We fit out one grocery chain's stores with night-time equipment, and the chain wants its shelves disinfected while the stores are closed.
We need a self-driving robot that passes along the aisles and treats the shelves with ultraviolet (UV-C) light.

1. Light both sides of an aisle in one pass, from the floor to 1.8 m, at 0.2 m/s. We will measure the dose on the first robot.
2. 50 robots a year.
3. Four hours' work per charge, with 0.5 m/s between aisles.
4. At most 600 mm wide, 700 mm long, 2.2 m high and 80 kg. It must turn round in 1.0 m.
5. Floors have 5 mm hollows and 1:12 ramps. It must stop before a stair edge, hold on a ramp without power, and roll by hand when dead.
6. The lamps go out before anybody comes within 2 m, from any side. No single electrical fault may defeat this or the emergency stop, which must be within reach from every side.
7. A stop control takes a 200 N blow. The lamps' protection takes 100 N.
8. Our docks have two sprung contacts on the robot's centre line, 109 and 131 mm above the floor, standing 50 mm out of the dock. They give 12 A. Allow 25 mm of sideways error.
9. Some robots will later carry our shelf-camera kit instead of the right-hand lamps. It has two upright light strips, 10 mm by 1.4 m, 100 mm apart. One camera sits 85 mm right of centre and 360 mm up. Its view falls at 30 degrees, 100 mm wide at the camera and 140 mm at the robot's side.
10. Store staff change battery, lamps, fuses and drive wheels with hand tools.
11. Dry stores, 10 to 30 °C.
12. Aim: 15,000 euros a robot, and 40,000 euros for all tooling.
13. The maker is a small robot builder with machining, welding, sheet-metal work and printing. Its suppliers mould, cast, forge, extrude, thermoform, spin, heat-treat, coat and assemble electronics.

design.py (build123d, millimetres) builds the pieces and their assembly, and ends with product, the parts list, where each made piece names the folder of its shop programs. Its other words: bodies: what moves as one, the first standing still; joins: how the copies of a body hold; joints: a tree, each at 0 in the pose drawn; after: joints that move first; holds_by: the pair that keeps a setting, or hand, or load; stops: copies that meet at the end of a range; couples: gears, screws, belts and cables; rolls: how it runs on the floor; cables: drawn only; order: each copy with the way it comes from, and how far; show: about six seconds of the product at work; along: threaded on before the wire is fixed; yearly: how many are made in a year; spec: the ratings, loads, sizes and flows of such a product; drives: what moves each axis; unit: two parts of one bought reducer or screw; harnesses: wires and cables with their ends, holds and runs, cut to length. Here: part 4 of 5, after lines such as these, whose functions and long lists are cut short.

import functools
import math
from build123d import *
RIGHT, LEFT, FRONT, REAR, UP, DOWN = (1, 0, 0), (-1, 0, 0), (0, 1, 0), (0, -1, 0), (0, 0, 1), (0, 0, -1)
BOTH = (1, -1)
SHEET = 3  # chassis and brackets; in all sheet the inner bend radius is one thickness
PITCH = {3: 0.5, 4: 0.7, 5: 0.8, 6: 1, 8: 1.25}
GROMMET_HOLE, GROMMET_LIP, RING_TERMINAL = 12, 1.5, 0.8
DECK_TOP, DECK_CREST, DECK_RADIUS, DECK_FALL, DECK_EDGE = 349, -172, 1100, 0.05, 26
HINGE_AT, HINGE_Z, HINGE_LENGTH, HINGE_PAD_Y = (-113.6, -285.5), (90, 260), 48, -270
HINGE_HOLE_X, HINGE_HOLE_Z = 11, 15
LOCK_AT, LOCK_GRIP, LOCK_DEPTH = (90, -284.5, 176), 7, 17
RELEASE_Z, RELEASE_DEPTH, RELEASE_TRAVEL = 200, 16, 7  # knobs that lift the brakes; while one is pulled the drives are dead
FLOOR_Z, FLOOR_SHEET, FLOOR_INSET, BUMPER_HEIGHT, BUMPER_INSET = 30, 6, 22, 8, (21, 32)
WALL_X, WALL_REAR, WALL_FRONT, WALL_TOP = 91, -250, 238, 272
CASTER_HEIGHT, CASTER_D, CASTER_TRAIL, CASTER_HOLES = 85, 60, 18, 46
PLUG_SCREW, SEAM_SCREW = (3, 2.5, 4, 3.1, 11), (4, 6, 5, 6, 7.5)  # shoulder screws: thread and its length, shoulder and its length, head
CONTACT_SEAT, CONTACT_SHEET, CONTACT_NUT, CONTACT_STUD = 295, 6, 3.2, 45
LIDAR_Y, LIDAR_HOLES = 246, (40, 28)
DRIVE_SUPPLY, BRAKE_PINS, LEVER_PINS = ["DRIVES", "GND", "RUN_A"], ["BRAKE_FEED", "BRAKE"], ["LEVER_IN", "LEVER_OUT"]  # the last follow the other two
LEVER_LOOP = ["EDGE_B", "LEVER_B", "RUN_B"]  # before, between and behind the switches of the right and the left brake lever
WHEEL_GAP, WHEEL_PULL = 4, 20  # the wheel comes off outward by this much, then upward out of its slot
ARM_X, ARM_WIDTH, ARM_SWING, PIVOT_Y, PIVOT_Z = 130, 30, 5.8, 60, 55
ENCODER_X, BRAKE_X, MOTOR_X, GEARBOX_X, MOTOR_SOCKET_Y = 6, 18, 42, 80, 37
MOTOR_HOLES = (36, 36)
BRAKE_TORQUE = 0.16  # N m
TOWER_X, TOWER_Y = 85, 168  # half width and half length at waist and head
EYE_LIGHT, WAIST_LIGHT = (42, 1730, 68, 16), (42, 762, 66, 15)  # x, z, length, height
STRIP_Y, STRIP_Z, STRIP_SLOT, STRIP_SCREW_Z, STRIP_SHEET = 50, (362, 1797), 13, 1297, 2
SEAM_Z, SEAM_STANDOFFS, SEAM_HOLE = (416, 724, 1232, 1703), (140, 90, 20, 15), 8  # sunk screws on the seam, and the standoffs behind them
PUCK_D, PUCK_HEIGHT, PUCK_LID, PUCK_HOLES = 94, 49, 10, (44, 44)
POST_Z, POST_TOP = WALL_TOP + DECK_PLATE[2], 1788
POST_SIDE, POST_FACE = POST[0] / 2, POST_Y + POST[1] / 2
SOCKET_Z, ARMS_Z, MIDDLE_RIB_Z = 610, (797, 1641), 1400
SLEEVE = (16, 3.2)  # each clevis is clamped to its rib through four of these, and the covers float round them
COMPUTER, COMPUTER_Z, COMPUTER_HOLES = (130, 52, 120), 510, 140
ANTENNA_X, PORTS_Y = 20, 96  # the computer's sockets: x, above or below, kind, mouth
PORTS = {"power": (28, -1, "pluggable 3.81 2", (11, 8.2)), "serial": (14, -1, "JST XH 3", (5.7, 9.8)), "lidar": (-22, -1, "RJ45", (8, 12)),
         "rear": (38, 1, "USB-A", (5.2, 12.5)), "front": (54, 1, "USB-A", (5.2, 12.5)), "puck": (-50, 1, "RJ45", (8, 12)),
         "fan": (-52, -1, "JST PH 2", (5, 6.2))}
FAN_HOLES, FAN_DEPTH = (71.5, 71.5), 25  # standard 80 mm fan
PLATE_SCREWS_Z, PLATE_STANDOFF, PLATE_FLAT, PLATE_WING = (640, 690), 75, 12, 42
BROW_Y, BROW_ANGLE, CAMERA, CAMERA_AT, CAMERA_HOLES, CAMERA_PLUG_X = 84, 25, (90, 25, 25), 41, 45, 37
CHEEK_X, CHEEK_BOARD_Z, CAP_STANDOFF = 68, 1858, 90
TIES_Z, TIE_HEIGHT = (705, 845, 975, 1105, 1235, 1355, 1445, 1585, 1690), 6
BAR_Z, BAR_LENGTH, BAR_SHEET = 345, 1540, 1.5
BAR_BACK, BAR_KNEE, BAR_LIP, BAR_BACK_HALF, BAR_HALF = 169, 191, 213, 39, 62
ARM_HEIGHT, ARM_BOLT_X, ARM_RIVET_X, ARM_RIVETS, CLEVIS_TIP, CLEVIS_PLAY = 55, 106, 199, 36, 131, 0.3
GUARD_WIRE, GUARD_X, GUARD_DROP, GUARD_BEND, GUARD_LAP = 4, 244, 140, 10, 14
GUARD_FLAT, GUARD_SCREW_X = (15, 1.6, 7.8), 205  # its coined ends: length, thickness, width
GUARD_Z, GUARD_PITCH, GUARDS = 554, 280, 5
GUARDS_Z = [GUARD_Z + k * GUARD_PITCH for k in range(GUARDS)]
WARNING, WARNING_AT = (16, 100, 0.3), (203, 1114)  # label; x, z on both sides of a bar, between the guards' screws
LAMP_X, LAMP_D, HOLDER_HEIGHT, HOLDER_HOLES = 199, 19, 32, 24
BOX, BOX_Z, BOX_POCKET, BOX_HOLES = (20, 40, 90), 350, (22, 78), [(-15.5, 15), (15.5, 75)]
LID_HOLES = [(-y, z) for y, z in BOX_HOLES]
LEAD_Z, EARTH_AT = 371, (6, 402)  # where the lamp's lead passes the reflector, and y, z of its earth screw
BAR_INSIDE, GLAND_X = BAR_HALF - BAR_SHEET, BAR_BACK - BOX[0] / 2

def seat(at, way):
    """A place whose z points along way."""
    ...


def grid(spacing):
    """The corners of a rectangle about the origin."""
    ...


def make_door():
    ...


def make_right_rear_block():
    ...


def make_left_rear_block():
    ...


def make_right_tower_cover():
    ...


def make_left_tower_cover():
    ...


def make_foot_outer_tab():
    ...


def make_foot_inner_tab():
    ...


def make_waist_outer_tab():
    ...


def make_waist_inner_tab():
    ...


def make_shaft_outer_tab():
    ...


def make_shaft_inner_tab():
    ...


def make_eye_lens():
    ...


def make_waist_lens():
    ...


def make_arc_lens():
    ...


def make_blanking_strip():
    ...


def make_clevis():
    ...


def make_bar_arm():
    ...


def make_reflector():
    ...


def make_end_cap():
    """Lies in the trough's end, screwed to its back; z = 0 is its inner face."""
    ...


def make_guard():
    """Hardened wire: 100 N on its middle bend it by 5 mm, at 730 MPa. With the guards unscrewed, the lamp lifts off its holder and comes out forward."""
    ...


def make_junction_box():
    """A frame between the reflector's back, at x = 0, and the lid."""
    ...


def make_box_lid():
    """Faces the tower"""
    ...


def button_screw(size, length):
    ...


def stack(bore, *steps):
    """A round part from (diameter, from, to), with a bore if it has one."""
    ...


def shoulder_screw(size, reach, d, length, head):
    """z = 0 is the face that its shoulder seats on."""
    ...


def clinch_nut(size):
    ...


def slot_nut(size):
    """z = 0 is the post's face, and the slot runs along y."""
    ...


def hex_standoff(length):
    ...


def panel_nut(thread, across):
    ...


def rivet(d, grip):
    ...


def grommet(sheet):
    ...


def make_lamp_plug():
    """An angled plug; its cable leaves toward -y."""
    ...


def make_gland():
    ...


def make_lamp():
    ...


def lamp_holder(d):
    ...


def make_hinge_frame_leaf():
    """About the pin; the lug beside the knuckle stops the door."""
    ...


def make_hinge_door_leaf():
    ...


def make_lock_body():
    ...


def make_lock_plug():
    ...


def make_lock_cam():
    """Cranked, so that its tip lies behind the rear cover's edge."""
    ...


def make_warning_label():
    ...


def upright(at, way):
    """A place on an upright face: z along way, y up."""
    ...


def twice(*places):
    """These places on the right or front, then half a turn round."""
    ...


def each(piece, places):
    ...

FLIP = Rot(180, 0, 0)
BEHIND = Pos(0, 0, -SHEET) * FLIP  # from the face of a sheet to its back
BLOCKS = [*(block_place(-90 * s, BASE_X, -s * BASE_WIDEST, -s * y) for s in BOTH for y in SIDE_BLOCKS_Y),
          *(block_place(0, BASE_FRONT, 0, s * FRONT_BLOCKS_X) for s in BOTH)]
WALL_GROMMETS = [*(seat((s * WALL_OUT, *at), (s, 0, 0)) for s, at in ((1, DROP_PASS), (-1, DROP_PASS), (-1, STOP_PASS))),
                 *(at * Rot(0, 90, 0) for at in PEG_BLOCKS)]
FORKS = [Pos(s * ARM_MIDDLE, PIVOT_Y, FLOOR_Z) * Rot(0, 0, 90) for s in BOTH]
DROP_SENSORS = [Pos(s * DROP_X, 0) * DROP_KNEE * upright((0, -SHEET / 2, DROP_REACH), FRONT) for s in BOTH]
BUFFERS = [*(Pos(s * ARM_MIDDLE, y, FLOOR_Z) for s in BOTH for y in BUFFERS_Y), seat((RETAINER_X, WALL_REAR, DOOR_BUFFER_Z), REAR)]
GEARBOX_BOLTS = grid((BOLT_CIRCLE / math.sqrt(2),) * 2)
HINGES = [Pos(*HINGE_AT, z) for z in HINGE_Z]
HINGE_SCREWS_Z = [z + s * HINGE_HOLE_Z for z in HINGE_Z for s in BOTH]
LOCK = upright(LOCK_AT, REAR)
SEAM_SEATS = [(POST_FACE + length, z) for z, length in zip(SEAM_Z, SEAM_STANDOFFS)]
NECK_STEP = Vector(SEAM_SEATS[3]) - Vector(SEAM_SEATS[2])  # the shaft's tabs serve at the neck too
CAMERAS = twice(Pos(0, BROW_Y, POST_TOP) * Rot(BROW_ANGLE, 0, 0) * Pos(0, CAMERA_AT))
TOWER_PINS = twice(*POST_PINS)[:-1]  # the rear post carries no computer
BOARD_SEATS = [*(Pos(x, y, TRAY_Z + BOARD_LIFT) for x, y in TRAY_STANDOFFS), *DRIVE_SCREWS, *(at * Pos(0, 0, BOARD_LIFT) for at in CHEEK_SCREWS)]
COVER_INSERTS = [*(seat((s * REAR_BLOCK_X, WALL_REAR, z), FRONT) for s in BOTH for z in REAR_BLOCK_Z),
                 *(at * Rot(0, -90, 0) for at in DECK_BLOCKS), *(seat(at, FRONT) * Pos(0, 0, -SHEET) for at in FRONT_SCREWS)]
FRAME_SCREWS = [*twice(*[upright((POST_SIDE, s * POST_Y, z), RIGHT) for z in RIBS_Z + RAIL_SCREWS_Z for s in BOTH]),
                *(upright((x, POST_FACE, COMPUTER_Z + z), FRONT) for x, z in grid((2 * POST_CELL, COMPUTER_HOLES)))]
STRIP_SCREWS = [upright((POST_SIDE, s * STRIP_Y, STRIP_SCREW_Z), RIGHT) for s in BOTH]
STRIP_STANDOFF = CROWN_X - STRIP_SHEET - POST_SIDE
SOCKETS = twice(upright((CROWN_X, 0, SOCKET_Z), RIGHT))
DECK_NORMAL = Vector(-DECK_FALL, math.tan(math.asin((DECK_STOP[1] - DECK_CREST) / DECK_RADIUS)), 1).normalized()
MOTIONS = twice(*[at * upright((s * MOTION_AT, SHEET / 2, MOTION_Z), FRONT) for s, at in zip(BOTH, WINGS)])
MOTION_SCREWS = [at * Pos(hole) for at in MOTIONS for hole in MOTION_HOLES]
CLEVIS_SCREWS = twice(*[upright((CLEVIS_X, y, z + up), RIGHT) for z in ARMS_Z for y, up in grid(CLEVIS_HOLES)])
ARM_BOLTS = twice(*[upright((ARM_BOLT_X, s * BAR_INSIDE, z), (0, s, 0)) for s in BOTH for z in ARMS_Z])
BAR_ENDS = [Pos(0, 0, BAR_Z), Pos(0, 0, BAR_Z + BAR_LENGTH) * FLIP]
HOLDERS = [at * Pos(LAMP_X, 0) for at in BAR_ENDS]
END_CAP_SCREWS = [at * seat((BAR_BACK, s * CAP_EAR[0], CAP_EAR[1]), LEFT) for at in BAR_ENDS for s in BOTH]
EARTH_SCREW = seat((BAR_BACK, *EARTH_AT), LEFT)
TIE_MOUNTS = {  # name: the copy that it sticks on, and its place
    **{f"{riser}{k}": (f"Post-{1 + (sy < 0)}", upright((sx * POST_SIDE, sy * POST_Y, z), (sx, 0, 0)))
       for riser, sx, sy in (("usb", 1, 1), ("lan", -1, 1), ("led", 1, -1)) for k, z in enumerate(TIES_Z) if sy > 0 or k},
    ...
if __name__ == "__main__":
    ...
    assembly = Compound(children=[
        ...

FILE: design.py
        Location() * make_right_rear_block(),  # Right rear block-1
        Location() * make_left_rear_block(),  # Left rear block-1
        *each(stack(5, (6, -8, 0)), COVER_INSERTS),  # Cover insert
        *each(button_screw(5, 10), [at * Pos(0, 0, SHEET) for at in COVER_INSERTS]),  # Cover screw
        Location() * make_door(),  # Door-1
        *each(make_hinge_frame_leaf(), HINGES),  # Hinge frame leaf
        *each(make_hinge_door_leaf(), HINGES),  # Hinge door leaf
        *each(clinch_nut(4), [seat((HINGE_AT[0] - HINGE_HOLE_X, WALL_REAR + SHEET, z), FRONT) for z in HINGE_SCREWS_Z]),  # Hinge nut
        *each(button_screw(4, 8), [seat((HINGE_AT[0] - HINGE_HOLE_X, WALL_REAR - 2, z), REAR) for z in HINGE_SCREWS_Z]),  # Hinge screw
        *each(stack(3, (4, -4, 0)), [seat((HINGE_AT[0] + HINGE_HOLE_X, HINGE_PAD_Y, z), FRONT) for z in HINGE_SCREWS_Z]),  # Door insert
        *each(button_screw(3, 6), [seat((HINGE_AT[0] + HINGE_HOLE_X, HINGE_PAD_Y + 2, z), FRONT) for z in HINGE_SCREWS_Z]),  # Door screw
        LOCK * make_lock_body(),  # Lock body-1
        LOCK * make_lock_plug(),  # Lock plug-1
        LOCK * Pos(0, 0, -LOCK_GRIP) * FLIP * panel_nut(19, 22),  # Lock nut-1
        LOCK * make_lock_cam(),  # Lock cam-1
        LOCK * Pos(0, 0, -LOCK_DEPTH - 2.1) * FLIP * button_screw(4, 6),  # Lock screw-1

        Location() * make_right_tower_cover(),  # Right tower cover-1
        Location() * make_left_tower_cover(),  # Left tower cover-1
        *each(make_eye_lens(), twice(Location(), Pos(0, 0, 2 * EYE_LIGHT[1]) * FLIP)),  # Eye lens
        *each(make_waist_lens(), twice(Location(), Pos(0, 0, 2 * WAIST_LIGHT[1]) * FLIP)),  # Waist lens
        *each(make_arc_lens(), twice(Pos(TOWER_X, 0))),  # Arc lens
        *each(make_blanking_strip(), [at * Pos(0, 0, STRIP_STANDOFF) for at in STRIP_SCREWS]),  # Blanking strip
        *each(slot_nut(4), STRIP_SCREWS),  # Strip slot nut
        *each(stack(4.3, (12, 0, 1)), STRIP_SCREWS),  # Strip washer
        *each(hex_standoff(STRIP_STANDOFF - 1), [at * Pos(0, 0, 1) for at in STRIP_SCREWS]),  # Strip standoff
        *each(button_screw(4, 10), [at * Pos(0, 0, STRIP_STANDOFF + STRIP_SHEET) for at in STRIP_SCREWS]),  # Strip screw
        *each(hex_standoff(SEAM_STANDOFFS[0]), twice(upright((0, POST_FACE, SEAM_Z[0]), FRONT))),  # Foot standoff
        *each(hex_standoff(SEAM_STANDOFFS[1]), twice(upright((0, POST_FACE, SEAM_Z[1]), FRONT))),  # Waist standoff
        *each(hex_standoff(SEAM_STANDOFFS[2]), twice(upright((0, POST_FACE, SEAM_Z[2]), FRONT))),  # Shaft standoff
        *each(hex_standoff(SEAM_STANDOFFS[3]), twice(upright((0, POST_FACE, SEAM_Z[3]), FRONT))),  # Neck standoff
        *each(make_foot_outer_tab(), twice(Location())),  # Foot outer tab
        *each(make_foot_inner_tab(), twice(Location())),  # Foot inner tab
        *each(make_waist_outer_tab(), twice(Location())),  # Waist outer tab
        *each(make_waist_inner_tab(), twice(Location())),  # Waist inner tab
        *each(make_shaft_outer_tab(), twice(Location(), Pos(0, -NECK_STEP.X, NECK_STEP.Y))),  # Shaft outer tab
        *each(make_shaft_inner_tab(), twice(Location(), Pos(0, NECK_STEP.X, NECK_STEP.Y))),  # Shaft inner tab
        *each(shoulder_screw(*SEAM_SCREW), twice(*[seat((0, y, z), FRONT) for y, z in SEAM_SEATS])),  # Seam screw

        *each(make_clevis(), twice(*[Pos(0, 0, z) for z in ARMS_Z])),  # Clevis
        *each(stack(6.3, (SLEEVE[0], -SLEEVE[1], 0)), CLEVIS_SCREWS),  # Clevis sleeve
        *each(clinch_nut(6), [at * Pos(0, 0, -SLEEVE[1]) * BEHIND for at in CLEVIS_SCREWS]),  # Rib nut
        *each(button_screw(6, 16), [at * Pos(0, 0, SHEET) for at in CLEVIS_SCREWS]),  # Clevis screw
        *each(make_bar_arm(), twice(*[Pos(0, s * (BAR_INSIDE - SHEET / 2), z) for s in BOTH for z in ARMS_Z])),  # Bar arm
        *each(clinch_nut(6), [at * Pos(0, 0, -SHEET) * FLIP for at in ARM_BOLTS]),  # Arm nut
        *each(button_screw(6, 12), [at * Pos(0, 0, SHEET + CLEVIS_PLAY) for at in ARM_BOLTS]),  # Arm screw
        *each(rivet(4, BAR_SHEET + SHEET), twice(*[seat((ARM_RIVET_X, s * BAR_HALF, z + t * ARM_RIVETS / 2), (0, s, 0)) for s in BOTH for z in ARMS_Z for t in BOTH])),  # Arm rivet
        *each(make_reflector(), twice(Pos(0, 0, BAR_Z))),  # Reflector
        *each(make_end_cap(), twice(*BAR_ENDS)),  # End cap
        *each(clinch_nut(3), twice(*[at * Pos(0, 0, -2 * BAR_SHEET) * FLIP for at in END_CAP_SCREWS])),  # End cap nut
        *each(button_screw(3, 6), twice(*END_CAP_SCREWS)),  # End cap screw
        *each(make_warning_label(), twice(*[upright((WARNING_AT[0], s * BAR_HALF, WARNING_AT[1]), (0, s, 0)) for s in BOTH])),  # Warning label
        *each(make_guard(), twice(*[Pos(0, 0, z) for z in GUARDS_Z])),  # Guard
        *each(button_screw(3, 4), twice(*[seat((GUARD_SCREW_X, s * BAR_HALF, z - s * GUARD_DROP / 2), (0, s, 0)) for s in BOTH for z in GUARDS_Z])),  # Guard screw
        *each(clinch_nut(3), twice(EARTH_SCREW * Pos(0, 0, -BAR_SHEET) * FLIP)),  # Earth nut
        *each(button_screw(3, 6), twice(EARTH_SCREW * Pos(0, 0, RING_TERMINAL))),  # Earth screw
        *each(grommet(BAR_SHEET), twice(seat((BAR_BACK, 0, LEAD_Z), LEFT))),  # Lead grommet
        *each(lamp_holder(22), twice(HOLDERS[0])),  # Lamp holder
        *each(lamp_holder(15), twice(HOLDERS[1])),  # Lamp plunger
        *each(button_screw(3, 6), twice(*[at * Pos(0, s * HOLDER_HOLES / 2, -BAR_SHEET) * FLIP for at in HOLDERS for s in BOTH])),  # Holder screw
        *each(make_lamp(), twice(Pos(LAMP_X, 0, BAR_Z + HOLDER_HEIGHT))),  # UV lamp

        *each(make_junction_box(), twice(Pos(BAR_BACK, 0, BOX_Z))),  # Junction box
        *each(button_screw(3, 8), twice(*[seat((BAR_BACK + BAR_SHEET, y, BOX_Z + z), RIGHT) for y, z in BOX_HOLES])),  # Box screw
        *each(make_box_lid(), twice(Pos(BAR_BACK - BOX[0], 0, BOX_Z))),  # Box lid
        *each(button_screw(3, 8), twice(*[seat((BAR_BACK - BOX[0] - BAR_SHEET, y, BOX_Z + z), LEFT) for y, z in LID_HOLES])),  # Lid screw
        *each(make_gland(), twice(Pos(GLAND_X, 0, BOX_Z + BOX[2]))),  # Gland
        *each(make_lamp_plug(), SOCKETS),  # Lamp plug
    ])


# ---------------------------------------------------------------- parts list

GREY, DARK, BLACK, BLUE = "#4d5564 paint", "#363a46 paint", "black plastic", "#3f8cff plastic"
STEEL, SHAFT_STEEL, BENT_ALLOY, CUT_ALLOY, PROFILE_ALLOY = "mild steel S235", "steel C45", "aluminium 5052-H32", "aluminium 6061-T6", "aluminium 6063-T6"
FRAME_STEEL = "structural steel S355"
MOTOR = f"brushless motor 24 V 80 W with Hall sensors, spring brake {BRAKE_TORQUE} N m with release lever and its microswitch, and encoder of 1024 lines"
RELEASE = "Bowden control with twist-lock pull knob, M8 x 1 panel bush"
SEAM_TABS = {f"{where} {layer} tab": count for where, count in (("Foot", 2), ("Waist", 2), ("Shaft", 4)) for layer in ("outer", "inner")}
GEARBOX = "planetary gearbox 62 mm, two stages, 30:1, with lip seal"
CASTER = f"swivel castor {CASTER_D} mm, offset {CASTER_TRAIL}, double ball race, non-marking, 60 kg"
PUCK = "360 degree lidar, power over Ethernet 8 W"
HINGE, CAM_LOCK = "cranked cabinet hinge 48 mm with 110 degree stop", "quarter-turn cam lock 19 mm"


def thread(d, start, end, male=False, pitch=None):
    return {"male": male, "d": d, "pitch": pitch or PITCH[d], "from": start, "to": end}


def axial(d, z0, z1, places=((0, 0),), **more):
    """Threads along z."""
    return [thread(d, (x, y, z0), (x, y, z1), **more) for x, y in places]


def unit(name, grams, finish=BLACK, **more):
    return {"bought": name, "grams": grams, "finish": finish, **more}


def standard(name, finish="zinc steel"):
    return {"bought": name, "finish": finish}


def standoff(length):
    return unit(f"hexagon standoff M4 x {length}, male-female, aluminium", round(length * 0.11, 1), "aluminium",
                threads=axial(4, 0, -6, male=True) + axial(4, length, length - 10))


def t_nut(size):
    return unit(f"T-slot nut M{size} for slot 8, with spring ball", 9, "zinc steel", threads=axial(size, -0.5, -7))


def shouldered(size, reach, d, length, head):
    return unit(f"shoulder screw M{size} x {reach}, shoulder {d} x {length}, low head {head}", 0.4 * size, "blackened steel",
                threads=axial(size, 0, -reach, male=True))


MADE = {  # count, material, finish
    "Rear cover": (1, "ABS", DARK), "Front cover": (1, "ABS", DARK), "Right cover": (1, "ABS", DARK), "Left cover": (1, "ABS", DARK),
    "Notch insert": (1, "PA12", DARK), "Door": (1, "PA12", DARK), "Bumper": (2, "rubber EPDM", "black rubber"),
    "Rear bumper": (1, "rubber EPDM", "black rubber"),
    "Cover block": (6, "PA12", BLACK), "Deck block": (2, "PA12", BLACK), "Peg block": (2, "PA12", BLACK),
    "Right rear block": (1, "PA12", BLACK), "Left rear block": (1, "PA12", BLACK),
    "Floor plate": (1, FRAME_STEEL, "black paint"), "Right wall": (1, FRAME_STEEL, "black paint"), "Left wall": (1, FRAME_STEEL, "black paint"),
    "Bulkhead": (1, FRAME_STEEL, "black paint"), "Caster bracket": (2, FRAME_STEEL, "black paint"), "Battery retainer": (1, STEEL, "zinc steel"),
    "Deck plate": (1, CUT_ALLOY, "aluminium"), "Tray": (1, BENT_ALLOY, "aluminium"), "Drop bracket": (2, BENT_ALLOY, "aluminium"),
    "Nose block": (1, "PA12", BLACK), "Contact strip": (2, "brass C260", "nickel"),
    "Power board": (1, "FR4", "green"), "Control board": (1, "FR4", "green"), "Drive board": (2, "FR4", "green"), "Light board": (6, "FR4", "white"),
    "Pivot fork": (2, PROFILE_ALLOY, "aluminium"), "Pivot pin": (2, SHAFT_STEEL, "blackened steel"), "Pivot bush": (4, "phosphor bronze", "bronze"),
    "Swing arm": (2, CUT_ALLOY, "aluminium"), "Bearing housing": (2, CUT_ALLOY, "aluminium"), "Axle": (2, SHAFT_STEEL, "blackened steel"),
    "Inner spacer": (4, SHAFT_STEEL, "blackened steel"), "Outer spacer": (2, CUT_ALLOY, "aluminium"),
    "Wheel hub": (2, CUT_ALLOY, "aluminium"), "Wheel cap": (2, SHAFT_STEEL, "blackened steel"),
    "Coupling hub": (2, SHAFT_STEEL, "blackened steel"), "Coupling disc": (2, "phosphor bronze", "bronze"),
    "Caster seat": (2, CUT_ALLOY, "aluminium"), "Drop arm": (2, FRAME_STEEL, "black paint"),
    "Post": (2, PROFILE_ALLOY, "aluminium"), "Rib": (8, BENT_ALLOY, "aluminium"), "Ballast rail": (2, BENT_ALLOY, "aluminium"),
    "Head plate": (1, BENT_ALLOY, "aluminium"), "Sensor bracket": (2, BENT_ALLOY, "aluminium"), "Button pod": (2, "PA12", GREY),
    "Right tower cover": (1, "ABS", GREY), "Left tower cover": (1, "ABS", GREY), "Head cap": (1, "PA12", GREY),
    "Blanking strip": (2, "ABS", "#363a46 plastic"), **{name: (count, "PA12", BLACK) for name, count in SEAM_TABS.items()},
    "Eye lens": (4, "resin", BLUE), "Waist lens": (4, "resin", BLUE), "Arc lens": (2, "resin", BLUE),
    "Clevis": (4, BENT_ALLOY, "aluminium"), "Bar arm": (8, BENT_ALLOY, "aluminium"), "Reflector": (2, BENT_ALLOY, "aluminium"),
    "End cap": (4, BENT_ALLOY, "aluminium"), "Guard": (2 * GUARDS, "stainless steel 420", "stainless steel"), "Junction box": (2, CUT_ALLOY, "aluminium"),
    "Box lid": (2, BENT_ALLOY, "aluminium"),
}
BOUGHT = {
    "Caster plate": (4, unit(CASTER, 130, "zinc steel")), "Caster fork": (4, unit(CASTER, 140, "zinc steel")),
    "Caster wheel": (4, unit(CASTER, 75, "grey rubber")),
    "Gearbox case": (2, unit(GEARBOX, 620, "steel", threads=axial(5, ARM_X, ARM_X - 10, GEARBOX_BOLTS) + axial(4, GEARBOX_X, GEARBOX_X + 10,
                                                                                                               grid(MOTOR_HOLES)))),
    "Gearbox output": (2, unit(GEARBOX, 240, "steel")), "Gearbox sun": (2, unit(GEARBOX, 20, "steel")),
    "Motor stator": (2, unit(MOTOR, 350, "black paint")), "Motor rotor": (2, unit(MOTOR, 220, "steel")),
    "Motor brake": (2, unit(MOTOR, 170, "zinc steel")), "Brake lever": (2, unit(MOTOR, 2, "zinc steel")), "Motor encoder": (2, unit(MOTOR, 20)),
    "Release bush": (2, unit(RELEASE, 7, "zinc steel", threads=axial(8, 0, -RELEASE_DEPTH, male=True, pitch=1))),
    "Release knob": (2, unit(RELEASE, 8, "red plastic")), "Release nut": (2, unit("panel nut M8 x 1", 2, "zinc steel", threads=axial(8, 0, 4, pitch=1))),
    "Fork dowel": (len(FORKS), standard("ISO2338 4x10", "steel")), "Cover pin": (len(BLOCKS), unit("press-in pilot pin 5 x 14, with head and knurl", 2.5, "steel")),
    "Diamond pin": (len(FORKS), unit("diamond dowel pin, hardened and ground, press-fit shank 4 p6 x 6, head 3.9 x 4", 0.8, "steel")),
    "Post pin": (len(TOWER_PINS), unit("spring pin ISO 8752 3 x 12", 0.4, "blackened steel")),
    "Bearing outer ring": (4, standard("BEARING 6003", "steel")), "Bearing inner ring": (4, standard("BEARING 6003", "steel")),
    "Bearing circlip": (2, unit("circlip DIN 472 35 x 1.5", 4, "blackened steel")), "Pin clip": (2, standard("DIN6799 9", "blackened steel")),
    "Wheel key": (2, unit("parallel key DIN 6885 A 5 x 5 x 14", 3, "steel")),
    "Tyre": (2, unit("polyurethane tyre band 150 x 40 x 120, non-marking", 290, "grey rubber", material="TPU")),
    "Buffer": (len(BUFFERS), unit("rubber buffer 18 x 20 with M5 stud", 9, "black rubber", material="rubber", threads=axial(5, 0, -6, male=True))),
    "Battery": (1, unit("LiFePO4 battery 25.6 V 80 Ah with protection, thermistor, breaker, on button, gauge and handle", 17500)),
    "Battery plug": (1, unit("blind-mate panel plug with XT60 contacts and guide pins, 30 A", 12, "yellow plastic")),
    "Plug screw": (2, shouldered(*PLUG_SCREW)),
    "Retainer pad": (1, unit("self-adhesive EPDM foam strip 150 x 20 x 6", 3, "black rubber", material="foam")),
    "Fan": (1, unit("fan 80 x 25, 24 V 2 W", 75)), "Finger guard": (1, unit("wire finger guard 80 mm", 14, "chrome")),
    **{f"{where} grommet": (count, unit(f"rubber grommet for a 12 mm hole in {sheet} mm sheet", 1, "black rubber", material="silicone"))
       for where, count, sheet in (("Wall", len(WALL_GROMMETS), SHEET), ("Lead", 2, BAR_SHEET))},
    "Drop sensor": (2, unit("time-of-flight floor sensor 5 V, 16 degrees, M12 nose, with lead", 12, threads=axial(12, 0, 8, male=True, pitch=1))),
    "Drop nut": (2, unit("panel nut M12 x 1", 1, threads=axial(12, 0, 4, pitch=1))),
    "Rear drop sensor": (2, unit("time-of-flight floor sensor 5 V, 16 degrees, flat housing with slanted window and lead", 6)),
    "Safety edge": (1, unit("foam safety bumper, made to shape, self-adhesive, two break contact chains 24 V 1 A", 260, "black rubber")),
    "Brake resistor": (1, unit("aluminium-housed resistor 6.8 ohm 50 W with leads", 35, "aluminium")),
    "Base lidar": (1, unit("planar lidar 10 m with lead, power over Ethernet 4 W", 130, threads=axial(3, 0, 6, grid(LIDAR_HOLES)))),
    "Lidar puck": (1, unit(PUCK, 310, "#10202c plastic", threads=axial(3, 0, 7, grid(PUCK_HOLES)))), "Lidar lid": (1, unit(PUCK, 70, "aluminium")),
    "Depth camera": (2, unit("stereo depth camera 90 x 25 x 25, USB 5 V 3 W", 72,
                             threads=axial(3, 0, -5, [(s * CAMERA_HOLES / 2, 0) for s in BOTH]))),
    "Computer": (1, unit("industrial computer 24 V 45 W with graphics processor, solid-state disk, Wi-Fi, RS-232 and PoE switch", 1200, "black paint",
                         threads=axial(6.35, COMPUTER[2] / 2, COMPUTER[2] / 2 - 7, [(s * ANTENNA_X, PORTS_Y - POST_FACE) for s in BOTH],
                                       pitch=0.706) + [thread(4, (x, COMPUTER[1], z), (x, COMPUTER[1] - 10, z)) for x, z in grid(FAN_HOLES)])),
    "Antenna": (2, unit("Wi-Fi stub antenna 50 mm, SMA", 6, threads=axial(6.35, 0, -6, male=True, pitch=0.706))),
    "Ballast": (2, unit("electronic UV lamp ballast 24 V 160 W, with soft start, isolated 24 V enable input and leads", 450, "aluminium")),
    "UV lamp": (2, unit("germicidal UV-C lamp 145 W, quartz tube 19 x 1476 made to length, four-pin", 230, "#c9fff6 plastic", material="glass")),
    "Lamp holder": (2, unit("ceramic four-pin lamp holder with push-in terminals", 25, "white plastic",
                            threads=axial(3, 0, 6, [(0, s * HOLDER_HOLES / 2) for s in BOTH]))),
    "Lamp plunger": (2, unit("sprung PTFE end support for a lamp tube", 15, "white plastic",
                             threads=axial(3, 0, 6, [(0, s * HOLDER_HOLES / 2) for s in BOTH]))),
    "Lamp socket": (2, unit("circular panel socket, 4 poles and earth, 600 V", 20,
                            threads=axial(22, 0, -10, male=True, pitch=1) + axial(18, 9, 18, male=True, pitch=1))),
    "Lamp plug": (2, unit("angled circular plug with coupling ring, 4 poles and earth, 600 V", 30, threads=axial(18, 10, 18, pitch=1))),
    "Stop button": (3, unit("emergency stop switch 22 mm, two break contacts, 24 V 3 A", 45, "red plastic",
                            threads=axial(22, 0, -10, male=True, pitch=1))),
    "Motion sensor": (len(MOTIONS), unit("self-monitoring radar person sensor 60 GHz, 120 degrees, 8 m, 24 V 1 W, with test input and two contacts "
                                         "that are shut only while nobody is seen", 18)),
    "Panel nut": (5, unit("panel nut M22 x 1", 2, threads=axial(22, 0, 4, pitch=1))),
    "Warning label": (4, unit("laminated self-adhesive label 16 x 100, warning of UV-C light and hot glass", 0.5, "yellow plastic")),
    "Gland": (2, standard("GLAND M12", "nickel")), "Tie mount": (len(TIE_MOUNTS), unit("self-adhesive cable tie mount 20 x 20", 1, "white plastic")),
    "Hinge frame leaf": (2, unit(HINGE, 35, "black paint")), "Hinge door leaf": (2, unit(HINGE, 28, "black paint")),
    "Lock body": (1, unit(CAM_LOCK, 24, "black paint", threads=axial(19, 0, -LOCK_DEPTH, male=True, pitch=1))),
    "Lock plug": (1, unit(CAM_LOCK, 16, "chrome", threads=axial(4, -LOCK_DEPTH - 2, 6 - LOCK_DEPTH))),
    "Lock nut": (1, unit("lock nut M19 x 1", 4, "zinc steel", threads=axial(19, 0, 4, pitch=1))),
    "Lock cam": (1, unit("cranked cam 31 mm for a cam lock", 9, "zinc steel")),
    "Frame slot nut": (len(FRAME_SCREWS), t_nut(6)), "Light slot nut": (8, t_nut(3)), "Strip slot nut": (2, t_nut(4)),
    "Light spacer": (8, unit("nylon spacer 11 x 3.2 x 5", 0.5, "white plastic")),
    "Clevis sleeve": (len(CLEVIS_SCREWS), unit("steel spacer 16 x 6.3 x 3.2", 4, "zinc steel")),
    "Strip washer": (2, unit("large washer ISO 7093 M4", 1, "zinc steel")),
    "Plate standoff": (4, standoff(PLATE_STANDOFF)), "Cap standoff": (4, standoff(CAP_STANDOFF)),
    "Strip standoff": (2, standoff(round(STRIP_STANDOFF - 1))),
    **{f"{where} standoff": (2, standoff(length)) for where, length in zip(("Foot", "Waist", "Shaft", "Neck"), SEAM_STANDOFFS)},
    "Seam screw": (8, shouldered(*SEAM_SCREW)), "Strip screw": (2, standard("ISO7380 M4x10", "blackened steel")),
    "Cover insert": (len(COVER_INSERTS), standard("INSERT M5x8", "brass")), "Door insert": (4, standard("INSERT M3x4", "brass")),
    "Contact stud": (4, standard(f"ROD M4x{CONTACT_STUD}", "brass")), "Terminal nut": (2, standard("ISO4032 M4", "brass")),
    # All screws are bought with a nylon locking patch to DIN 267-28, which these names leave out
    **{name: (count, standard(size)) for name, count, size in [
        ("Caster nut", 8, "CLINCH M6"), ("Caster screw", 16, "ISO7380 M6x12"), ("Seat screw", 4, "ISO4762 M6x25"), ("Fork screw", 4, "ISO7380 M6x12"),
        ("Motor screw", 8, "ISO4762 M4x45"), ("Gearbox screw", 8, "ISO4762 M5x45"), ("Wheel screw", 2, "ISO4762 M6x16"),
        ("Rear drop screw", 4, "ISO7380 M3x8"), ("Resistor screw", 2, "ISO7380 M3x8"), ("Buffer nut", 1, "CLINCH M5"),
        ("Retainer screw", 2, "ISO7380 M5x10"), ("Retainer nut", 2, "CLINCH M5"), ("Coupling screw", 2, "ISO4026 M4x6"),
        ("Tray nut", 4, "CLINCH M5"), ("Tray screw", 4, "ISO7380 M5x10"), ("Board standoff", len(BOARD_SEATS), "STANDOFF M3x8"),
        ("Board screw", len(BOARD_SEATS), "ISO7380 M3x6"),
        ("Fan screw", 4, "ISO4762 M4x35"), ("Sensor screw", len(MOTION_SCREWS), "ISO7380 M3x6"), ("Drop screw", 4, "ISO7380 M4x8"),
        ("Nose screw", 2, "ISO7380 M5x20"), ("Pod screw", 4, "ISO7380 M4x12"), ("Lid screw", 4, "ISO7380 M3x8"),
        ("Contact nut", 4, "ISO10511 M4"), ("Lidar screw", 4, "ISO7380 M3x10"),
        ("Deck nut", 6, "CLINCH M6"), ("Deck screw", 6, "ISO7380 M6x20"), ("Post foot screw", 4, "ISO4762 M8x30"),
        ("Post head screw", 4, "ISO4762 M8x20"),
        ("Rail screw", 4, "ISO7380 M6x12"), ("Frame screw", len(FRAME_SCREWS), "ISO7380 M6x10"), ("Ballast nut", 4, "CLINCH M5"),
        ("Ballast screw", 4, "ISO7380 M5x8"),
        ("Plate screw", 4, "ISO7380 M4x10"), ("Light screw", 8, "ISO7380 M3x12"), ("Camera screw", 4, "ISO7380 M3x6"),
        ("Cap screw", 4, "ISO4762 M4x20"), ("Head nut", 4, "CLINCH M4"),
        ("Puck screw", 4, "ISO7380 M3x10"), ("Cover screw", len(COVER_INSERTS), "ISO7380 M5x10"), ("Hinge screw", 4, "ISO7380 M4x8"),
        ("Hinge nut", 4, "CLINCH M4"), ("Door screw", 4, "ISO7380 M3x6"),
        ("Lock screw", 1, "ISO7380 M4x6"), ("Rib nut", 16, "CLINCH M6"), ("Clevis screw", 16, "ISO7380 M6x16"), ("Arm nut", 8, "CLINCH M6"),
        ("Arm screw", 8, "ISO7380 M6x12"), ("Arm rivet", 16, "RIVET 4x4.5"), ("Holder screw", 8, "ISO7380 M3x6"),
        ("End cap screw", 8, "ISO7380 M3x6"), ("End cap nut", 8, "CLINCH M3"), ("Box screw", 4, "ISO7380 M3x8"),
        ("Guard screw", 4 * GUARDS, "ISO7380 M3x4"), ("Earth screw", 2, "ISO7380 M3x6"), ("Earth nut", 2, "CLINCH M3")]},
}
COUNT = {name: row[0] for name, row in {**MADE, **BOUGHT}.items()}


def some(name, *numbers):
    return [f"{name}-{k}" for k in numbers]


def span(name, first, last):
    return some(name, *range(first, last + 1))


def every(*names):
    return [copy for name in names for copy in span(name, 1, COUNT[name])]


def half(side, *names):
    """The copies of the right (1) or left (2) side."""
    return [copy for name in names for copy in span(name, COUNT[name] // 2 * (side - 1) + 1, COUNT[name] // 2 * side)]


def joined(copies, hosts, how):
    """Shares the copies out among their hosts, in order."""
    return [[copy, hosts[k * len(hosts) // len(copies)], how] for k, copy in enumerate(copies)]


SIDES = [(1, "right", 1), (2, "left", -1)]
WALLS, TOWER_COVERS, ARM_RIBS = ["Right wall-1", "Left wall-1"], ["Right tower cover-1", "Left tower cover-1"], some("Rib", 2, 4, 6, 8)
SIDE_COVERS = ["Right cover-1", "Left cover-1"]
JOINS = [
    *joined([*WALLS, "Bulkhead-1"], ["Floor plate-1"], "weld"), *joined(WALLS, ["Bulkhead-1"], "weld"),
    *joined(every("Caster bracket"), WALLS, "weld"), *joined(every("Drop arm"), WALLS, "weld"),  # MIG
    # Nuts and standoffs are clinched: the sheet flows into their undercut
    *joined(every("Cover pin"), ["Floor plate-1"], "press"), ["Buffer nut-1", WALLS[0], "press"],
    *joined(every("Retainer nut"), WALLS, "press"), *joined(every("Hinge nut"), WALLS[1:], "press"),
    *joined(every("Head nut"), ["Head plate-1"], "press"), *joined(every("End cap nut"), every("End cap"), "press"),
    *joined(every("Earth nut"), every("Reflector"), "press"),
    *joined(every("Caster nut"), every("Caster bracket"), "press"),
    *joined(every("Deck nut"), WALLS, "press"), *joined(every("Tray nut") + span("Board standoff", 1, 10), ["Tray-1"], "press"),
    *joined(span("Board standoff", 11, 18), ["Bulkhead-1"], "press"), *joined(span("Board standoff", 19, 22), ["Head plate-1"], "press"),
    *joined(every("Ballast nut"), every("Ballast rail"), "press"), *joined(every("Rib nut"), ARM_RIBS, "press"),
    *joined(every("Arm nut"), every("Bar arm"), "press"),
    *joined(every("Fork dowel"), every("Pivot fork"), "press"), *joined(every("Diamond pin"), every("Pivot fork"), "press"),
    *joined(every("Post pin"), every("Post"), "press"),
    *joined(every("Pivot bush"), every("Swing arm"), "press"), *joined(every("Bearing inner ring"), every("Axle"), "press"),
    *joined(every("Bearing circlip"), every("Bearing housing"), "snap"), *joined(every("Pin clip"), every("Pivot pin"), "snap"),
    *joined(every("Gearbox sun"), every("Motor rotor"), "press"),  # the gearbox's own hub clamps the motor's shaft
    *joined(every("Tyre"), every("Wheel hub"), "glue"), *joined(every("Bumper", "Rear bumper"), ["Floor plate-1"], "glue"),
    *joined(every("Warning label"), every("Reflector"), "glue"),
    ["Retainer pad-1", "Battery retainer-1", "glue"], ["Safety edge-1", "Front cover-1", "glue"],
    *joined(every("Deck block"), SIDE_COVERS, "glue"), *joined(every("Peg block"), SIDE_COVERS, "glue"),
    *joined(every("Cover block"), [*SIDE_COVERS, "Front cover-1"], "glue"), ["Notch insert-1", "Right cover-1", "glue"],
    *joined(every("Cover block"), every("Cover pin"), "snap"), *joined(every("Peg block"), some("Wall grommet", 4, 5), "snap"),
    *joined(every("Right rear block", "Left rear block"), ["Rear cover-1"], "glue"),
    # The knurled inserts are melted in
    *joined(span("Cover insert", 1, 4), every("Right rear block", "Left rear block"), "press"),
    *joined(span("Cover insert", 5, 6), every("Deck block"), "press"),
    *joined(every("Door insert"), ["Door-1"], "press"), *joined(span("Cover insert", 7, 10), ["Nose block-1"], "press"),
    *(join for name in ("Eye lens", "Waist lens", "Arc lens", *SEAM_TABS) for join in joined(every(name), TOWER_COVERS, "glue")),
    *joined(every("Blanking strip"), TOWER_COVERS[:1], "glue"),
    *([mount, host, "glue"] for mount, (host, _) in zip(every("Tie mount"), TIE_MOUNTS.values())),
]


# ---------------------------------------------------------------- order of assembly

def put(copies, way=None, travel=30):
    copies = [copies] if isinstance(copies, str) else copies
    return {"put": copies, "from": way, "travel": travel} if way else {"put": copies}


def group(name, *steps):
    return {"group": name, "steps": list(steps)}


def both_sides(name, way, travel=30):
    """The first half of the copies comes from this way, the second from the opposite one."""
    return [put(half(k, name), [s * v for v in way], travel) for k, _, s in SIDES]


def by_way(placed):
    """Steps for pairs of a copy and its place: each comes from where its z points."""
    return [put(facing, way, 15) for way in (RIGHT, LEFT, FRONT, REAR, UP, DOWN)
            if (facing := [copy for copy, at in placed if at.z_axis.direction == Vector(way)])]


def stick_mounts(*hosts):
    """The tie mounts on these copies."""
    return by_way([(mount, at) for mount, (host, at) in zip(every("Tie mount"), TIE_MOUNTS.values()) if host in hosts])


def drive_steps(k, side, s):
    out, back, mine = (s, 0, 0), (-s, 0, 0), functools.partial(half, k)
    rings, spacers = list(zip(mine("Bearing outer ring"), mine("Bearing inner ring"))), mine("Inner spacer")
    return [
        group(f"{side} wheel", put(mine("Wheel hub")), put(mine("Tyre"), out, 60)),
        group(f"{side} bearings", put(mine("Bearing housing")), put(list(rings[1]), back, 50), put([spacers[0], *mine("Outer spacer")], back, 40),
              put(list(rings[0]), back),
              put(mine("Bearing circlip"), back), put(mine("Axle"), back, 80)),
        group(f"{side} gearbox", put(mine("Gearbox case", "Gearbox output", "Gearbox sun")), put(mine("Coupling hub"), out),
              put(mine("Coupling screw"), DOWN)),
        group(f"{side} fork", put(mine("Pivot fork")), put(mine("Fork dowel", "Diamond pin"), DOWN)),
        group(f"{side} drive", put(mine("Swing arm")), put(mine("Pivot bush")[0], back), put(mine("Pivot bush")[1], out),
              put(f"@{side} gearbox", back, 40),
              put(mine("Motor stator", "Motor rotor", "Motor brake", "Brake lever", "Motor encoder"), back), put(mine("Motor screw"), back, 90),
              put(mine("Coupling disc"), out),
              put(f"@{side} bearings", out, 40), put(mine("Gearbox screw"), out, 60), put(spacers[1], out, 40), put(mine("Wheel key"), DOWN)),
        put(f"@{side} fork", UP), put(mine("Buffer"), UP), put(mine("Fork screw"), UP, 80),
        {"put": [f"@{side} drive"], "path": [(0, 0, 33), (s * 260, 0, 0)]},
        put(mine("Pivot pin"), out, 70), put(mine("Pin clip"), UP, 40), put(mine("Caster seat"), out, 120), put(mine("Seat screw"), UP),
        {"put": [f"@{side} wheel"], "path": [(s * WHEEL_PULL, 0, 0), (0, 0, FLOOR_Z + 1), (s * 80, 0, 0)]},
        put(mine("Wheel cap"), out), put(mine("Wheel screw"), out),
    ]


def bar_steps(k, side, s):
    out, back, ahead, behind, mine = (s, 0, 0), (-s, 0, 0), (0, s, 0), (0, -s, 0), functools.partial(half, k)
    arms = [f"{side} arm {n}" for n in range(1, 5)]
    return [
        *(group(name, put(arm), put(nut, way))
          for name, arm, nut, way in zip(arms, mine("Bar arm"), mine("Arm nut"), (behind, behind, ahead, ahead))),
        group(f"{side} lamp", put(mine("UV lamp")), put(mine("Lamp holder"), DOWN), put(mine("Lamp plunger"), UP)),
        *(group(f"{side} end {n + 1}", put(cap), put(mine("End cap nut")[2 * n:2 * n + 2], out)) for n, cap in enumerate(mine("End cap"))),
        group(f"{side} bar", put(mine("Reflector")), put(mine("Earth nut"), out), put(mine("Lead grommet", "Earth screw"), back),
              put(f"@{side} end 1", DOWN), put(f"@{side} end 2", UP), put(mine("End cap screw"), back),
              *(put(f"@{name}", back, 50) for name in arms), put(mine("Arm rivet")[:4], ahead), put(mine("Arm rivet")[4:], behind),
              put(mine("Junction box"), back), put(mine("Box screw"), out, 60),
              put(f"@{side} lamp", out, 40), put(mine("Holder screw")[:2], DOWN), put(mine("Holder screw")[2:], UP),
              put(mine("Gland"), UP), put(mine("Box lid"), back), put(mine("Lid screw"), back),
              put(mine("Guard"), out), put(mine("Guard screw")[:GUARDS], ahead), put(mine("Guard screw")[GUARDS:], behind),
              put(mine("Warning label")[0], ahead), put(mine("Warning label")[1], behind)),
        put(mine("Clevis sleeve"), out), put(mine("Clevis"), out), put(mine("Clevis screw"), out, 60), put(f"@{side} bar", out, 60),
        put(mine("Arm screw")[:2], ahead), put(mine("Arm screw")[2:], behind), put(mine("Lamp plug"), out, 15),
    ]


def tower_cover_steps(k, side, s):
    mine, inside = functools.partial(half, k), (-s, 0, 0)
    return [group(f"{side} tower shell", put(TOWER_COVERS[k - 1]), put(mine("Eye lens", "Waist lens")[::2], (0, s, 0), 50),
                  put(mine("Eye lens", "Waist lens")[1::2], (0, -s, 0), 50),
                  put(mine("Arc lens", *SEAM_TABS) + every("Blanking strip") * (k == 1), inside, 100)),
            put(f"@{side} tower shell", (s, 0, 0), 200)]


def sensor_steps(k):
    """A drop sensor on its bracket, and a pair of motion sensors on theirs."""
    beam, mine = DROP_SENSORS[k - 1].z_axis.direction, functools.partial(half, k)
    return [group(f"drop {k}", put(mine("Drop bracket")), put(f"Drop sensor-{k}", -beam), put(f"Drop nut-{k}", beam)),
            group(f"motion {k}", put(mine("Sensor bracket")),
                  *(put(copies, MOTIONS[n - 1].z_axis.direction) for n in (2 * k - 1, 2 * k)
                    for copies in (f"Motion sensor-{n}", span("Sensor screw", 2 * n - 1, 2 * n))))]


ORDER = [
    # Chassis: nuts are clinched while the press can reach them, and masked for welding and coating
    put("Floor plate-1"), put(every("Cover pin"), DOWN),
    *(group(f"{side} wall", put(WALLS[k - 1]), put(half(k, "Deck nut"), DOWN),
            put(half(k, "Retainer nut") + every("Buffer nut" if s > 0 else "Hinge nut"), FRONT)) for k, side, s in SIDES),
    group("bulkhead", put("Bulkhead-1"), put(span("Board standoff", 11, 18), REAR)),
    *(group(f"{side} outrigger", put(half(k, "Caster bracket")), put(half(k, "Caster nut"), UP, 50)) for k, side, _ in SIDES),
    put("@right wall", UP), put("@left wall", UP), put("@bulkhead", UP, 300),
    *(put(copy, (s, 0, 0)) for k, side, s in SIDES for copy in (f"@{side} outrigger", f"Drop arm-{k}")),
    put(every("Bumper", "Rear bumper"), DOWN), *by_way(list(zip(every("Wall grommet"), WALL_GROMMETS))), put("Buffer-5", REAR),
    *(step for side in SIDES for step in drive_steps(*side)),
    *(put([f"Caster {part}-{k}" for part in ("plate", "fork", "wheel")], DOWN, 100) for k in range(1, 5)), put(every("Caster screw"), DOWN, 110),
    *(put(half(k, "Release bush", "Release knob"), REAR) for k in (1, 2)), put(every("Release nut"), FRONT),
    # Electrics of the base
    *sensor_steps(1), *sensor_steps(2), put("@drop 1", FRONT), put("@drop 2", FRONT), put(every("Drop screw"), FRONT),
    put(every("Rear drop sensor"), DOWN), put(every("Rear drop screw"), DOWN), *stick_mounts(*every("Caster bracket")),
    put("Brake resistor-1", UP), put(every("Resistor screw"), UP),
    put(every("Drive board"), FRONT), put(span("Board screw", 11, 18), FRONT),
    group("retainer", put("Battery retainer-1"), put("Retainer pad-1", FRONT)),
    put("Battery-1", REAR, 240), put("@retainer", REAR), put(every("Retainer screw"), REAR),
    put("Battery plug-1", FRONT), put(every("Plug screw"), FRONT),
    group("tray", put("Tray-1"), *both_sides("Tray nut", LEFT), put(span("Board standoff", 1, 10), DOWN), *stick_mounts("Tray-1"),
          put(every("Power board", "Control board"), UP), put(span("Board screw", 1, 10), UP)),
    # Tray and nose slide in from the front, and come out that way with the tower in place
    put("@tray", FRONT, 280), *both_sides("Tray screw", RIGHT), *stick_mounts(WALLS[0]), *stick_mounts(WALLS[1]),
    group("nose", put("Nose block-1"), put(span("Cover insert", 7, 10), FRONT),
          put("Base lidar-1", UP), put(every("Lidar screw"), DOWN, 130), put(every("Contact strip"), FRONT),
          *(put(every(name), REAR, 90) for name in ("Contact stud", "Terminal nut", "Contact nut"))),
    put("@nose", FRONT, 100), put(every("Nose screw"), UP),
    # Tower frame
    *(group(f"arm rib {n + 1}", put(rib), put(span("Rib nut", 4 * n + 1, 4 * n + 4), LEFT if n < 2 else RIGHT, 60))
      for n, rib in enumerate(ARM_RIBS)),
    *(group(f"{side} rail", put(half(k, "Ballast rail")), put(half(k, "Ballast nut"), (-s, 0, 0))) for k, side, s in SIDES),
    group("head", put("Head plate-1"), put(every("Head nut"), DOWN), *stick_mounts("Head plate-1"),
          put(some("Board standoff", 19, 20), LEFT), put(some("Board standoff", 21, 22), RIGHT),
          *(step for k, at in enumerate(CAMERAS, 1)
            for step in (put(half(k, "Depth camera"), -at.z_axis.direction), put(half(k, "Camera screw"), at.z_axis.direction))),
          put("Light board-5", RIGHT), put("Light board-6", LEFT), put(some("Board screw", 19, 20), RIGHT), put(some("Board screw", 21, 22), LEFT),
          put(every("Cap standoff"), UP)),
    group("cap", put("Head cap-1"), put(every("Lidar puck", "Lidar lid"), UP), put(every("Puck screw"), DOWN)),
    group("pod", put("Button pod-1"), put("Stop button-1", UP, 40), put("Panel nut-3", DOWN, 70), *stick_mounts("Button pod-1")),
    group("rear pod", put("Button pod-2"), put("Stop button-3", UP, 40), put("Panel nut-5", DOWN, 70), *stick_mounts("Button pod-2")),
    group("tower", put("Deck plate-1"), put(every("Post"), UP), put(every("Post foot screw"), DOWN, 40),
          put(every("Frame slot nut", "Light slot nut", "Strip slot nut"), UP, POST_TOP - POST_Z), *by_way(list(zip(every("Post pin"), TOWER_PINS))),
          put("@right rail", RIGHT), put("@left rail", LEFT), put(some("Rib", 1, 3), RIGHT), put(some("Rib", 5, 7), LEFT),
          *(put(f"@arm rib {n + 1}", RIGHT if n < 2 else LEFT) for n in range(4)),
          put(span("Frame screw", 1, 12), RIGHT), put(span("Frame screw", 13, 24), LEFT), put(every("Rail screw"), UP),
          *both_sides("Ballast", RIGHT), *both_sides("Ballast screw", RIGHT), put("Computer-1", FRONT), put(span("Frame screw", 25, 28), FRONT),
          put(every("Antenna"), UP, 15), put("Fan-1", FRONT), put("Finger guard-1", FRONT), put(every("Fan screw"), FRONT, 40),
          *both_sides("Lamp socket", RIGHT), put("Panel nut-1", LEFT), put("Panel nut-2", RIGHT),
          *both_sides("Plate standoff", FRONT), put("@motion 1", FRONT), put("@motion 2", REAR), *both_sides("Plate screw", FRONT),
          put("@pod", FRONT), put("@rear pod", REAR), *both_sides("Pod screw", FRONT),
          *(step for name in ("Light spacer", "Foot standoff", "Waist standoff", "Shaft standoff", "Neck standoff")
            for step in both_sides(name, FRONT)),
          put(some("Light board", 1, 2), FRONT), put(some("Light board", 3, 4), REAR), *both_sides("Light screw", FRONT),
          *stick_mounts(*every("Post", "Ballast rail", "Deck plate")), put(every("Strip washer"), RIGHT), put(every("Strip standoff"), RIGHT),
          put("@head", UP), put(every("Post head screw"), UP), put("@cap", UP), put(every("Cap screw"), UP, 80)),
    put("@tower", UP, 100), put(every("Deck screw"), UP),
    # Door and covers
    group("door", put("Door-1"), put(every("Door insert"), FRONT), *(put(half(k, "Hinge frame leaf", "Hinge door leaf"), LEFT) for k in (1, 2)),
          put(every("Door screw"), FRONT),
          put(every("Lock body", "Lock plug"), REAR), put("Lock nut-1", FRONT), put("Lock cam-1", FRONT), put("Lock screw-1", FRONT)),
    put("@door", REAR, 60), put(every("Hinge screw"), REAR, 50),
    group("rear shell", put("Rear cover-1"), put(every("Right rear block", "Left rear block"), FRONT, 90), put(span("Cover insert", 1, 4), FRONT)),
    put("@rear shell", REAR, 120), put(span("Cover screw", 1, 4), FRONT),
    group("right shell", put("Right cover-1"), put("Notch insert-1", LEFT, 280), put(span("Cover block", 1, 2), LEFT),
          put(half(1, "Deck block", "Peg block"), DOWN), put("Cover insert-5", LEFT)),
    group("left shell", put("Left cover-1"), put(span("Cover block", 3, 4), RIGHT), put(half(2, "Deck block", "Peg block"), DOWN),
          put("Cover insert-6", RIGHT)),
    group("front shell", put("Front cover-1"), put(span("Cover block", 5, 6), REAR, 90), put("Safety edge-1", FRONT, 60)),
    *(step for side in SIDES for step in tower_cover_steps(*side)), *both_sides("Seam screw", FRONT), put(every("Strip screw"), RIGHT),
    # Lamp bars
    *(step for side in SIDES for step in bar_steps(*side)),
    # The side covers slide in under the tower's foot and the bars, along the deck's fall. Each has one screw, reached from the open front.
    *(step for k, side, s in SIDES for step in ({"put": [f"@{side} shell"], "path": [(s * 33, 0, 0), (s * 260, 0, -260 * DECK_FALL)]},
                                                {"put": [f"Cover screw-{4 + k}"], "path": [(-s * 20, 0, 0), (0, 200, -60)]})),
    put("Stop button-2", DECK_NORMAL, 40), {"put": ["Panel nut-4"], "path": [tuple(DECK_NORMAL * -45), (0, 150, 0)]},  # through the open front
    # The front cover goes on last and comes off first, with the robot standing: the fuses lie behind it
    put("@front shell", FRONT, 120), put(span("Cover screw", 7, 10), FRONT),
]


# ---------------------------------------------------------------- wiring
# Rail      Source                          Volts  Amps  Feeds, and the harness that reaches it
# VBAT      battery, 30 A breaker           25.6   22    power board (Battery); charged from the contacts through an ideal diode and F4 (Charging),
#                                                        so the contacts are never live, and a flat battery charges without the controller
# DRIVES    F1 10 A, relay K1               25.6   7.5   two drive boards (Drive supply); each has a four-quadrant bridge for its motor, 3.5 A peak (Motor).
#                                                        From 31.5 V a chopper burns what pushed or braking motors feed back (Brake resistor)
# RIGHT     F2 10 A, relay K2               25.6   6.3   right ballast (Ballast supply), which runs its lamp at 0.8 A (Ballast output, Lamp cable)
# LEFT      F3 10 A, relay K3               25.6   6.3   left ballast and lamp, likewise
# COMPUTER  F5 5 A                          25.6   1.8   computer (Computer supply), which feeds its fan (Fan), both lidars and both cameras
# +24V      F6 2 A                          25.6   1.2   control board (Link), six light boards and four motion sensors (Right riser, Lights), both loops,
#                                                        and the drive boards' logic (Drive signals), with 5 V for Hall sensors and encoder (Encoder)
# RUN_A     STOP_A2 through the safety edge 25.6   0.6   the brakes (Drive supply, Brake) and the bridges' gate drivers
# RUN_B     STOP_B2 through the safety edge 25.6   0.02  coil of K1
#           and both brake levers' switches
# CLEAR_A   STOP_A2 through four sensors    25.6   0.02  the ballasts' enable inputs
# CLEAR_B   STOP_B2 through four sensors    25.6   0.04  coils of K2 and K3
# +5V       converter on the control board  5      0.3   four drop sensors (Drop sensor), beeper, and 3.3 V for controller, inertial unit and RS-232
# STOP_A2 and STOP_B2 are +24V through the first and the second contacts of all three stop buttons (Left riser, Deck stop). So, whatever the controller
# does and even if a relay has welded, either contact of a button cuts drives and lamps, either one of the edge (Safety edge) the drives, and either one
# of a motion sensor the lamps. A lifted brake drops K1. The controller reads every loop and all three relays back, and switches a relay only with its
# load disabled. Before it strikes the lamps it trips each motion sensor by its test input; it locks them out if a loop stays shut or the two differ.
# Each reflector has an earth core of its own to its ballast's case.

POWER, CONTROL = "Power board-1", "Control board-1"
RAILS = ["VBAT", "DRIVES", "RIGHT", "LEFT", "COMPUTER", "BRAKE_FEED", "+24V", "+5V"]
COLOURS = ["brown", "orange", "white", "yellow", "green", "blue", "violet", "grey"]
LAMP_NETS = ["F1", "F2", "F3", "F4"]
PATCH, USB = {"kind": "Cat6 slim patch cable", "d": 4, "amps": 0.2}, {"kind": "USB cable", "d": 4, "amps": 0.6}


def header(board, ref):
    return {"board": board, "ref": ref, "keyed": f"label {ref}"}


def end(copy, by, at, out, row, **more):
    return {"on": copy, "by": by, "at": tuple(at), "out": tuple(out), "row": tuple(row), **more}


def port(name):
    x, s, kind, _ = PORTS[name]
    return end("Computer-1", kind, (x, PORTS_Y, COMPUTER_Z + s * COMPUTER[2] / 2), (0, 0, s), FRONT)


def ties(d, *names):
    """Ties round a bundle of diameter d on these mounts."""
    places = {name: TIE_MOUNTS[name][1] * Pos(0, 0, TIE_HEIGHT + d / 2) for name in names if isinstance(name, str)}
    return {name: {"tie": f"Tie mount-{list(TIE_MOUNTS).index(name) + 1}", "at": tuple(at.position), "along": tuple(at.y_axis.direction)}
            for name, at in places.items()}


def riser(name, first=0, last=len(TIES_Z) - 1, past=None):
    """From tie to tie up a post. past: x, y at which it passes the standoff of a blanking strip."""
    way = [f"{name}{first}"]
    for k, (low, high) in enumerate(zip(TIES_Z[first:last], TIES_Z[first + 1:]), first + 1):
        way += [high - low + 4, (*past, STRIP_SCREW_Z), f"{name}{k}"] if past and low < STRIP_SCREW_Z < high else [high - low + 1, f"{name}{k}"]
    return way


def pin_to_pin(nets, size, amps, a="a", b="b", first=1):
    colour = lambda k, net: "black" if net == "GND" else "red" if net in RAILS else COLOURS[(k - 1) % len(COLOURS)]
    return [[net, f"{a}.{k}", f"{b}.{k}", f"{size} {colour(k, net)}", amps] for k, net in enumerate(nets, first)]


def lever_nets(k):
    """The drive loop on its way to a brake lever's switch and back."""
    return [f"{here}>{there}" for here, there in zip(LEVER_LOOP[k - 1:], LEVER_PINS)]


def lead(name, after, a, b, way, wires, holds=None, cover=None, **more):
    """A harness without branches, from a to b."""
    return {"name": name, "after": after, "ends": {"a": a, "b": b}, "holds": holds or {},
            "runs": [{"via": ["a", *way, "b"], **({"cover": cover} if cover else {})}], "wires": wires, **more}
